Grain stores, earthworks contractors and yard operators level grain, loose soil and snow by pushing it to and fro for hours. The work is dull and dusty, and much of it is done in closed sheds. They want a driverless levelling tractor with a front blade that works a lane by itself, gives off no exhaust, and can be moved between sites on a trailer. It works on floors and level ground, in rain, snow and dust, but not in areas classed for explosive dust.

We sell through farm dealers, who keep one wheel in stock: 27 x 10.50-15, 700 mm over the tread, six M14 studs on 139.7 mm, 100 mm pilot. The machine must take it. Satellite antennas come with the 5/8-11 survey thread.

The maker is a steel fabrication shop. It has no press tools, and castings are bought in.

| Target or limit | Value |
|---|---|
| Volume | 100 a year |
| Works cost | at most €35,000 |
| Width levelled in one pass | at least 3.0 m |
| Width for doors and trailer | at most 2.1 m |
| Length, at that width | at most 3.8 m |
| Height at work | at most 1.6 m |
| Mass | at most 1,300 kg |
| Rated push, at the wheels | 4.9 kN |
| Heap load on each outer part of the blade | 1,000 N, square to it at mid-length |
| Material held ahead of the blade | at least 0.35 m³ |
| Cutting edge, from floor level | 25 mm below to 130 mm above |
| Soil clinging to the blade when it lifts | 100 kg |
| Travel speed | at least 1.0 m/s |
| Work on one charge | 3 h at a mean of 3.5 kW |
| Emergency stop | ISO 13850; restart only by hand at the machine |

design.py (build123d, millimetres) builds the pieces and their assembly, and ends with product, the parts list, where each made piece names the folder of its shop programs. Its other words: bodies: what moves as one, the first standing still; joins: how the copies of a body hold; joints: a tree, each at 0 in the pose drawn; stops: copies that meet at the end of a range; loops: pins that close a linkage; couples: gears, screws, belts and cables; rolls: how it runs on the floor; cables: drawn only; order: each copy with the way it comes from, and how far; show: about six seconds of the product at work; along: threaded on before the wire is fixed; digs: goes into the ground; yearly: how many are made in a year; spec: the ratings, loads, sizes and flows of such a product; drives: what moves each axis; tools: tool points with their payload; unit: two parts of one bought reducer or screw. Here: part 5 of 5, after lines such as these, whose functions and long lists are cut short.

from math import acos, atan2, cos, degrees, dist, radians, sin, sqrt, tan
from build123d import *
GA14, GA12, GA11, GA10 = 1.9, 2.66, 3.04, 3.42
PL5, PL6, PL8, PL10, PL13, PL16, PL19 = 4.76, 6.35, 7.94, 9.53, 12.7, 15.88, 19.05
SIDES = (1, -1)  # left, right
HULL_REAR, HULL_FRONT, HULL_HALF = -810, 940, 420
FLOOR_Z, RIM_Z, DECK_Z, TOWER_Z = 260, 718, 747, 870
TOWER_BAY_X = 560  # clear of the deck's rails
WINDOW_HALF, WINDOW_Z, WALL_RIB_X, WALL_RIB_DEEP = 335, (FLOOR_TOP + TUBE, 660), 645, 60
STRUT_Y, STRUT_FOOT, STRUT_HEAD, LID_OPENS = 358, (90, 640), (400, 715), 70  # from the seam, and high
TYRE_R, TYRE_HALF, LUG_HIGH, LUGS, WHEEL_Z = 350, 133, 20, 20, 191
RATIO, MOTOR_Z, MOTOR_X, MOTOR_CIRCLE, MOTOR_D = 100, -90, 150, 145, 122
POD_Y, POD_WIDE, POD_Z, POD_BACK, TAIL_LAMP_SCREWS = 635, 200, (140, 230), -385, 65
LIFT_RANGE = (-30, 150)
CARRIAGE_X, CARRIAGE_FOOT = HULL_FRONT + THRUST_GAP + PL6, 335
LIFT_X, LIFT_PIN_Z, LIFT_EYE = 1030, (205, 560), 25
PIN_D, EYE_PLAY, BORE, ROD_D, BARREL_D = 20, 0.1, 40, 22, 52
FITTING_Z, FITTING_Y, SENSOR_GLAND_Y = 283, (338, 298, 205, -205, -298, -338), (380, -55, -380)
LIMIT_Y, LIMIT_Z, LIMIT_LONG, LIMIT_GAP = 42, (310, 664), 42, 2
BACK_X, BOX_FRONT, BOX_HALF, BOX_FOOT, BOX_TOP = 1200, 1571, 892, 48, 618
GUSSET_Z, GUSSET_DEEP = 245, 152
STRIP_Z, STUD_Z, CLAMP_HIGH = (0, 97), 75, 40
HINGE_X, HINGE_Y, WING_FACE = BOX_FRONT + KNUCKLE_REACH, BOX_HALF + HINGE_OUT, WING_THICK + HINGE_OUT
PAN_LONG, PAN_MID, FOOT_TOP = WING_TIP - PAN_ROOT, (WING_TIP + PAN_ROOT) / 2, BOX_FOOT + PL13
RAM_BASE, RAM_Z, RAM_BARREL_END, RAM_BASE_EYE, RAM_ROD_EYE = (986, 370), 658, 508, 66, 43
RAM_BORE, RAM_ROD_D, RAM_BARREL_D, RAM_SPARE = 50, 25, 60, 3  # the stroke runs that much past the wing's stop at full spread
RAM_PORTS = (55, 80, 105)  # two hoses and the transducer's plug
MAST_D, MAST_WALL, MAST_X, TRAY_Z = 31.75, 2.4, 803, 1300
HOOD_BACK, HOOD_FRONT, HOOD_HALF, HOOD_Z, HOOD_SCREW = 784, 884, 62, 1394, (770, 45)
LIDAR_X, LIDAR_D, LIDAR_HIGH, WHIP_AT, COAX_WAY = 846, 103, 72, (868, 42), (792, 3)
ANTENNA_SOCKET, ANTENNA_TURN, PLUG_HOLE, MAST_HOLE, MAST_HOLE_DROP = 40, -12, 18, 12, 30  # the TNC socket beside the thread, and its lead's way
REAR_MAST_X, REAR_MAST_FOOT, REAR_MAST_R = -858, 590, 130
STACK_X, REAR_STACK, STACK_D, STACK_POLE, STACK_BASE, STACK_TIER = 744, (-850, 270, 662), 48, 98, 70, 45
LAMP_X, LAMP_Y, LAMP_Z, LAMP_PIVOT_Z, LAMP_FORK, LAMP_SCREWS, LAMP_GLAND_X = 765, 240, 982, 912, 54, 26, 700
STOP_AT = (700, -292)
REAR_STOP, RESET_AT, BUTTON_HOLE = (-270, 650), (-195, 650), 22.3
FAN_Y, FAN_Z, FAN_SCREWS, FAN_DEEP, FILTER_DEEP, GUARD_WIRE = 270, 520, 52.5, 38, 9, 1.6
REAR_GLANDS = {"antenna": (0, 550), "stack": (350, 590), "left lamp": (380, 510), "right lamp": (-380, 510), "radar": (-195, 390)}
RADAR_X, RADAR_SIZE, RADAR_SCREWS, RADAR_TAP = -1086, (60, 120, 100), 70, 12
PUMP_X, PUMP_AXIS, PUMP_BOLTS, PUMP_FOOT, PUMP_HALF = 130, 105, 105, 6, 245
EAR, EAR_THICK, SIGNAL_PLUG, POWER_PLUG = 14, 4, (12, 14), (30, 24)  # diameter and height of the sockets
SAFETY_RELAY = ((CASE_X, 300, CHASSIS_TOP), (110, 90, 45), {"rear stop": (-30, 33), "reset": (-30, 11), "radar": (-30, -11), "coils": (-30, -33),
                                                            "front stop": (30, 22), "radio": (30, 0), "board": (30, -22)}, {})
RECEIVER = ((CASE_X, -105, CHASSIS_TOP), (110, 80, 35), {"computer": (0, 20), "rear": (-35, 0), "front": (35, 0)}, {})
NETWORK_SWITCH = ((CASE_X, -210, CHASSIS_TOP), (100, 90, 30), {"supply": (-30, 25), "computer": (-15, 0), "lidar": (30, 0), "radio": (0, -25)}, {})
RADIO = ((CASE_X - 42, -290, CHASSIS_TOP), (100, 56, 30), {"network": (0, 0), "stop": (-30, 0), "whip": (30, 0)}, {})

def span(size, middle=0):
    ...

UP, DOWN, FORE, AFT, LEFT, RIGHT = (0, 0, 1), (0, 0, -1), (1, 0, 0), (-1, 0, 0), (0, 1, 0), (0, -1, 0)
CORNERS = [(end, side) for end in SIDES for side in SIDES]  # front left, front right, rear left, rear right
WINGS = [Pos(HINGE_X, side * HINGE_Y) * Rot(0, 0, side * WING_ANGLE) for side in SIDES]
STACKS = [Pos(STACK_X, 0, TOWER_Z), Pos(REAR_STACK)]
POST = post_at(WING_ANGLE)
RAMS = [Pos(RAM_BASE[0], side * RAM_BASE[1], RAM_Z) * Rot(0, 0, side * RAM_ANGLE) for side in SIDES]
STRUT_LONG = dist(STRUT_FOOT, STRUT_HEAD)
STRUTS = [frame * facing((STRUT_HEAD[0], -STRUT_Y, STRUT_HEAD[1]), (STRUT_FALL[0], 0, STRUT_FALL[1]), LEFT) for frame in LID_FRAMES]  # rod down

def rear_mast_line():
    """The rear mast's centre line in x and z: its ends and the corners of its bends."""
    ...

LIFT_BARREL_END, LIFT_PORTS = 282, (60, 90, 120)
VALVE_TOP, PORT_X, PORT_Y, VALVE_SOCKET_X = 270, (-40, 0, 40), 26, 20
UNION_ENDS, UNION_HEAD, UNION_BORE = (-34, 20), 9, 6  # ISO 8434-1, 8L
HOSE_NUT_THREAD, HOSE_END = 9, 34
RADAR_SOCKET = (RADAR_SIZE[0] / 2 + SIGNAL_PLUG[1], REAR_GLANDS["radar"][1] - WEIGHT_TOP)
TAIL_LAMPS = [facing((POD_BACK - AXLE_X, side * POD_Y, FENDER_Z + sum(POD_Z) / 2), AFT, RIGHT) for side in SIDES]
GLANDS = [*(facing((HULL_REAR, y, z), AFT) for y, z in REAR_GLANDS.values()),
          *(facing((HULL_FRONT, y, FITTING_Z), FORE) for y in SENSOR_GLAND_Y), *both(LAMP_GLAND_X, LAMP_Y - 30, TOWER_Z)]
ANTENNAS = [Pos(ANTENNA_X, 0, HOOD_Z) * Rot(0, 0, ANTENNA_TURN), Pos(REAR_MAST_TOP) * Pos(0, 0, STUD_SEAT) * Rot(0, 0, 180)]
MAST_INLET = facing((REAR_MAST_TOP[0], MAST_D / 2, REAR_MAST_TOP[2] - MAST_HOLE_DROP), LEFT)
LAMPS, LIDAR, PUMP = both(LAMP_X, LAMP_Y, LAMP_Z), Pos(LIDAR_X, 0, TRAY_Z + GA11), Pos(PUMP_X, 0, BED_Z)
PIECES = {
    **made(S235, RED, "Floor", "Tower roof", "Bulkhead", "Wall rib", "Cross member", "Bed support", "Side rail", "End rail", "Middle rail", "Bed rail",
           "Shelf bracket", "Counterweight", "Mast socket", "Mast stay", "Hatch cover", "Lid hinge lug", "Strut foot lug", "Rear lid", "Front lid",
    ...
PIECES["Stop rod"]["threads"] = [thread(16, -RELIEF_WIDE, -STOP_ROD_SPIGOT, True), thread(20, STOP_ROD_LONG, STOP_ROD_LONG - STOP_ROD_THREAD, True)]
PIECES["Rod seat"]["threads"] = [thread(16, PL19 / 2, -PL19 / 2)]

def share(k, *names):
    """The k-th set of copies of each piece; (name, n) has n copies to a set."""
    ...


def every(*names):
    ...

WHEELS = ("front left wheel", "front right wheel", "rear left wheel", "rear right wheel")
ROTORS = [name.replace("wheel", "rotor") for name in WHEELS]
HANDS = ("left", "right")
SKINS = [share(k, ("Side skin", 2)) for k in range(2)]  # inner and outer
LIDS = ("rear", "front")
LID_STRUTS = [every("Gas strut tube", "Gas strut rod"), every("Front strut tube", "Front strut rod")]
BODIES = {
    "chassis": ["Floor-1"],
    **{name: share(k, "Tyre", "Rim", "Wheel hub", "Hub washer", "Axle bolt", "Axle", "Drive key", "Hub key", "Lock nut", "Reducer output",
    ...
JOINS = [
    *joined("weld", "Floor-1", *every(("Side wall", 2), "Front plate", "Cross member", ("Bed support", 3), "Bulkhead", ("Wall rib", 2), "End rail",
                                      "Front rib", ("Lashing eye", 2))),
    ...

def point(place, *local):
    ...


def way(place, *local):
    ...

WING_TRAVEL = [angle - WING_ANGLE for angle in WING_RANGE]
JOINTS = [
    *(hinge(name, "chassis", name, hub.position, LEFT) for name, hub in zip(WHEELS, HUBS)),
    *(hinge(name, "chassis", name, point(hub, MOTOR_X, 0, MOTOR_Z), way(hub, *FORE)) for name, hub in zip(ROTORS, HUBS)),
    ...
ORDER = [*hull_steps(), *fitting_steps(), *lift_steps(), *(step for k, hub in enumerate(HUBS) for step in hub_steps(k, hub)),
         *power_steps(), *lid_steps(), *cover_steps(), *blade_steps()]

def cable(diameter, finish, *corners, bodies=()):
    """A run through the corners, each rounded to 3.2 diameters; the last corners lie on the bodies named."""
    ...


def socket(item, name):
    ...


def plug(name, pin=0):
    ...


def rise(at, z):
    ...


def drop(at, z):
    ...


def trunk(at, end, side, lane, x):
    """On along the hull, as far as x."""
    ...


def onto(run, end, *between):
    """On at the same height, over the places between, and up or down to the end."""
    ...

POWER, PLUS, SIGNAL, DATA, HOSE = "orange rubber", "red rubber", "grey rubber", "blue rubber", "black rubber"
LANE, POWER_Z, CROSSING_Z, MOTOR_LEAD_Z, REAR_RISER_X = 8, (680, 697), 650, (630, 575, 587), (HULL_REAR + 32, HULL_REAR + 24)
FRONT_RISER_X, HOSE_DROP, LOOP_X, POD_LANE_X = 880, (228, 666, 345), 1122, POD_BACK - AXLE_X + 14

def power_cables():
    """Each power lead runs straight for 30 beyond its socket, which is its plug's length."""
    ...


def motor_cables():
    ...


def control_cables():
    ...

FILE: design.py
def rear_cables():
    def to_wall(at, lane, y, z):
        x = REAR_RISER_X[lane > 4]
        return onto(trunk(at, -1, 1, lane, x), (x, y, z))

    yield cable(5, SIGNAL, *to_wall(socket(SAFETY_RELAY, "rear stop"), 2, REAR_STOP[0], REAR_STOP[1] - 10.5))
    yield cable(5, SIGNAL, *to_wall(socket(SAFETY_RELAY, "reset"), 3, RESET_AT[0], RESET_AT[1] - 10.5))
    y, z = REAR_GLANDS["radar"]
    yield cable(6, SIGNAL, *to_wall(socket(SAFETY_RELAY, "radar"), 0, y, z), (REAR_MAST_X, y, z), (REAR_MAST_X, 0, z), (RADAR_X + RADAR_SOCKET[0], 0, z))
    inlet = MAST_INLET.position
    yield cable(4, HOSE, *to_wall(socket(RECEIVER, "rear"), 6, *REAR_GLANDS["antenna"]), (REAR_MAST_X, *REAR_GLANDS["antenna"]),
                *onto([*((x, 0, z) for x, z in rear_mast_line()[1:-1]), (inlet.X, 0, inlet.Z)], point(ANTENNAS[1], 0, -ANTENNA_SOCKET, 2)))
    y, z = REAR_GLANDS["stack"]
    yield cable(5, SIGNAL, *to_wall(plug("rear lamps"), 14, y, z), *onto([(REAR_STACK[0], y, z)], point(STACKS[1], 0, 0, STACK_POLE)))
    for hand, side, lamp, lanes in zip(HANDS, SIDES, TAIL_LAMPS, ((9, 5), (8, 7))):
        y, z = REAR_GLANDS[f"{hand} lamp"]
        yield cable(4, HOSE, *to_wall(plug("rear lamps", 2 * side), lanes[0], y, z), (POD_LANE_X, y, z),
                    *rise((POD_LANE_X, side * POD_Y, z), lamp.position.Z), lamp.position)
        yield cable(4, HOSE, *to_wall(plug("fans", side), lanes[1], side * (FAN_Y - 45), FAN_Z + 60))


def to_tower(at, side, lane, end):
    return onto(trunk(at, 1, side, lane, TOWER_BAY_X), end)


def tower_cables():
    yield cable(5, SIGNAL, *to_tower(socket(SAFETY_RELAY, "front stop"), 1, 4, (*STOP_AT, TOWER_Z - 48)))
    yield cable(5, SIGNAL, *to_tower(plug("front lamps"), 1, 9, (STACK_X, 0, TOWER_Z + STACK_POLE)))
    yield cable(6, DATA, *to_tower(socket(NETWORK_SWITCH, "lidar"), -1, 10, (MAST_X + 5, 0, TRAY_Z + GA11 + 6)))
    x, y = COAX_WAY

    def up_mast(at, side, lane):
        return [*to_tower(at, -1, lane, (MAST_X - 7, side * y, TRAY_Z - 60)), (x, side * y, TRAY_Z - 25), (x, side * y, TRAY_Z + 20)]

    end = point(ANTENNAS[0], 0, -ANTENNA_SOCKET, 2)
    yield cable(3, HOSE, *up_mast(socket(RECEIVER, "front"), -1, 6), (x, end[1], HOOD_Z - 55), *drop(end, HOOD_Z - 35))
    yield cable(3, HOSE, *up_mast(socket(RADIO, "whip"), 1, 2), *rise((x, WHIP_AT[1], HOOD_Z - 30), HOOD_Z - 8), (WHIP_AT[0] - 3, WHIP_AT[1], HOOD_Z - 8))
    for side, gland, lane in zip(SIDES, GLANDS[-2:], (14, 3)):
        at = gland.position
        yield cable(5, HOSE, *to_tower(plug("front lamps", 2 * side), 1, lane, (at.X, at.Y, LAMP_Z - 36)), (LAMP_X - 22, at.Y, LAMP_Z - 36))
    for k, z in enumerate(LIMIT_Z):
        yield cable(4, SIGNAL, *to_tower(plug("sensors", k + 1), 1, 6 + k, (FRONT_RISER_X, LIMIT_Y, z)), (CARRIAGE_X - LIMIT_GAP - LIMIT_LONG, LIMIT_Y, z))


def pump_cables():
    valves, contactor = point(PUMP, VALVE_SOCKET_X, 0, VALVE_TOP + SIGNAL_PLUG[1]), point(PUMP, 18, -140, PUMP_AXIS + 105)
    run = trunk(plug("valves"), -1, -1, 13, valves[0])
    yield cable(7, SIGNAL, *onto([*run, (*run[-1][:2], POWER_Z[0] + 10)], valves))
    yield cable(4, SIGNAL, *onto(trunk(plug("valves", 2), -1, -1, 6, contactor[0]), contactor))


def to_ram(ram, y, port):
    """A loop between hull and box takes up the lift."""
    end = point(ram, RAM_PORTS[port], 0, -RAM_BARREL_D / 2 - 10)
    return [(LOOP_X, y, FITTING_Z), (LOOP_X, y, FITTING_Z + 90), (HULL_FRONT + 55, y, FITTING_Z + 90), (HULL_FRONT + 55, y, FITTING_Z + 190),
            *drop(end, FITTING_Z + 270)]


def hydraulic_lines():
    lift_port = lambda k: (LIFT_X + BARREL_D / 2 + 10, 0, LIFT_PIN_Z[0] + LIFT_PORTS[k])
    for k, y in enumerate(FITTING_Y):
        side, pair = (1, k) if y > 0 else (-1, 5 - k)
        inner, outer = ((HULL_FRONT + x + end, y, FITTING_Z) for x, end in zip(UNION_ENDS, span(2 * HOSE_END)))
        (x, high, low), lane = HOSE_DROP, side * (120 - 30 * pair)
        yield cable(10, HOSE, *onto(rise(point(PUMP, PORT_X[pair], side * PORT_Y, VALVE_TOP + 20), high), (x, lane, low)),
                    (WALL_RIB_X - 20, lane, low), (FRONT_RISER_X - 70, y, FITTING_Z), inner)
        if pair == 2:
            yield cable(10, HOSE, outer, (LOOP_X, y, FITTING_Z), (LOOP_X, *lift_port(side < 0)[1:]), lift_port(side < 0))
        else:
            yield cable(10, HOSE, outer, *to_ram(RAMS[side < 0], y, 1 - pair), bodies=[f"{HANDS[side < 0]} ram barrel"] * 2)
    for k, (y, lane) in enumerate(zip(SENSOR_GLAND_Y, (10, 5, 0))):
        inside = to_tower(plug("sensors", -k), 1, lane, (FRONT_RISER_X + 20, y, FITTING_Z))
        if k == 1:
            yield cable(5, SIGNAL, *inside, *rise((LOOP_X - 22, y, FITTING_Z), lift_port(2)[2]), (LOOP_X - 22, *lift_port(2)[1:]), lift_port(2))
        else:
            yield cable(5, HOSE, *inside, *to_ram(RAMS[y < 0], y, 2), bodies=[f"{HANDS[y < 0]} ram barrel"] * 2)


CABLES = [*power_cables(), *motor_cables(), *control_cables(), *rear_cables(), *tower_cables(), *pump_cables(), *hydraulic_lines()]

WHEEL_TORQUE, WHEEL_PEAK, WHEEL_SPEED = 430, 600, 3000 / RATIO * 6  # 4.8 N m x 100 x 0.9; the drivers' current limit; degrees a second
PUSH, WING_SHARE = round(4 * WHEEL_TORQUE / TYRE_R * 1000, -1), 1000  # newtons: the four wheels' rated push; a full heap's, square to a wing
product = {
    "name": "Autonomous levelling tractor",
    "yearly": 100,
    "pieces": PIECES,
    "bodies": BODIES,
    "joins": JOINS,
    "joints": JOINTS,
    "loops": [*({"between": [f"{hand} ram rod", f"{hand} wing"], "at": [POST[0], side * POST[1], RAM_Z], "axis": list(UP)}
                for hand, side in zip(HANDS, SIDES)),
              *({"between": [f"{lid} strut rod", "chassis"], "at": point(strut, 0, 0, STRUT_LONG), "axis": list(LEFT)} for lid, strut in zip(LIDS, STRUTS))],
    "couples": [{"follows": rotor, "drive": wheel, "ratio": RATIO * side, "between": share(k, "Reducer input", "Reducer output"), "unit": True}
                for k, (rotor, wheel, (_, side)) in enumerate(zip(ROTORS, WHEELS, CORNERS))],
    "stops": [{"joint": "lift", "at": LIFT_RANGE[0], "between": ["Stop nut-1", "Channel bracket-2"]},
              {"joint": "lift", "at": LIFT_RANGE[1], "between": ["Rod seat-1", "Channel bracket-2"]},
              *({"joint": f"{hand} wing", "at": WING_TRAVEL[0], "between": share(k, "Ram rod", "Ram barrel")} for k, hand in enumerate(HANDS)),
              *({"joint": f"{hand} wing", "at": WING_TRAVEL[1], "between": [f"Wing knuckle-{3 * k + 3}", SKINS[k][1]]} for k, hand in enumerate(HANDS)),
              *({"joint": f"{lid} lid", "at": LID_OPENS, "between": strut[::-1]} for lid, strut in zip(LIDS, LID_STRUTS))],
    "drives": [*({"joint": wheel, "by": share(k, "Motor stator", "Motor rotor"), "rated": WHEEL_TORQUE, "peak": WHEEL_PEAK,
                  "speed": WHEEL_SPEED, "brake": True} for k, wheel in enumerate(WHEELS)),
               # What brakes a cylinder is its holding valve
               {"joint": "lift", "by": ["Lift cylinder barrel-1", "Lift cylinder rod-1"], "rated": 10000, "peak": 12500, "speed": 50, "brake": True},
               # 14.7 kN of pull at 10 MPa, less the pins' friction, on the shortest lever (31 mm, at full spread) and on that as drawn (44 mm)
               *({"joint": f"{hand} wing", "by": share(k, "Ram barrel", "Ram rod"), "rated": 420, "peak": 600, "speed": 20, "brake": True}
                 for k, hand in enumerate(HANDS))],
    "tools": [{"on": "Back wear strip-1", "at": [BACK_X + PL8, 0, STRIP_Z[0]], "payload_kg": 100}],  # what clings to the blade when it lifts
    "rolls": {"along": list(FORE), "wheels": [[wheel, f"Tyre-{k + 1}"] for k, wheel in enumerate(WHEELS)]},
    "digs": every("Back wear strip", ("Side wear strip", 2), ("Wing wear strip", 2)),
    "cables": CABLES,
    "order": ORDER,
    "show": [{"move": {"lift": 150, "left wing": -44, "right wing": -44}, "seconds": 1.5},
             {"move": {"lift": 0, "left wing": 0, "right wing": 0}, "seconds": 1.5},
             {"move": {"roll": 1200}, "seconds": 2},
             {"move": {"lift": 150, "left wing": 16, "right wing": 16}, "seconds": 1},
             {"move": {"roll": 0}, "seconds": 1.5},
             {"move": {"lift": 0, "left wing": 0, "right wing": 0}, "seconds": 1}],
    "spec": {"grams": 1250000, "volts": 51.2, "watts": 3500, "run_hours": 3,
             "loads": [{"on": "Back wear strip-1", "newtons": PUSH, "way": list(AFT)},
                       {"on": "Left wing pan-1", "newtons": WING_SHARE, "way": way(WINGS[0], *LEFT),
                        "at": point(WINGS[0], PAN_MID, -WING_FACE, GUSSET_Z)}]},
}
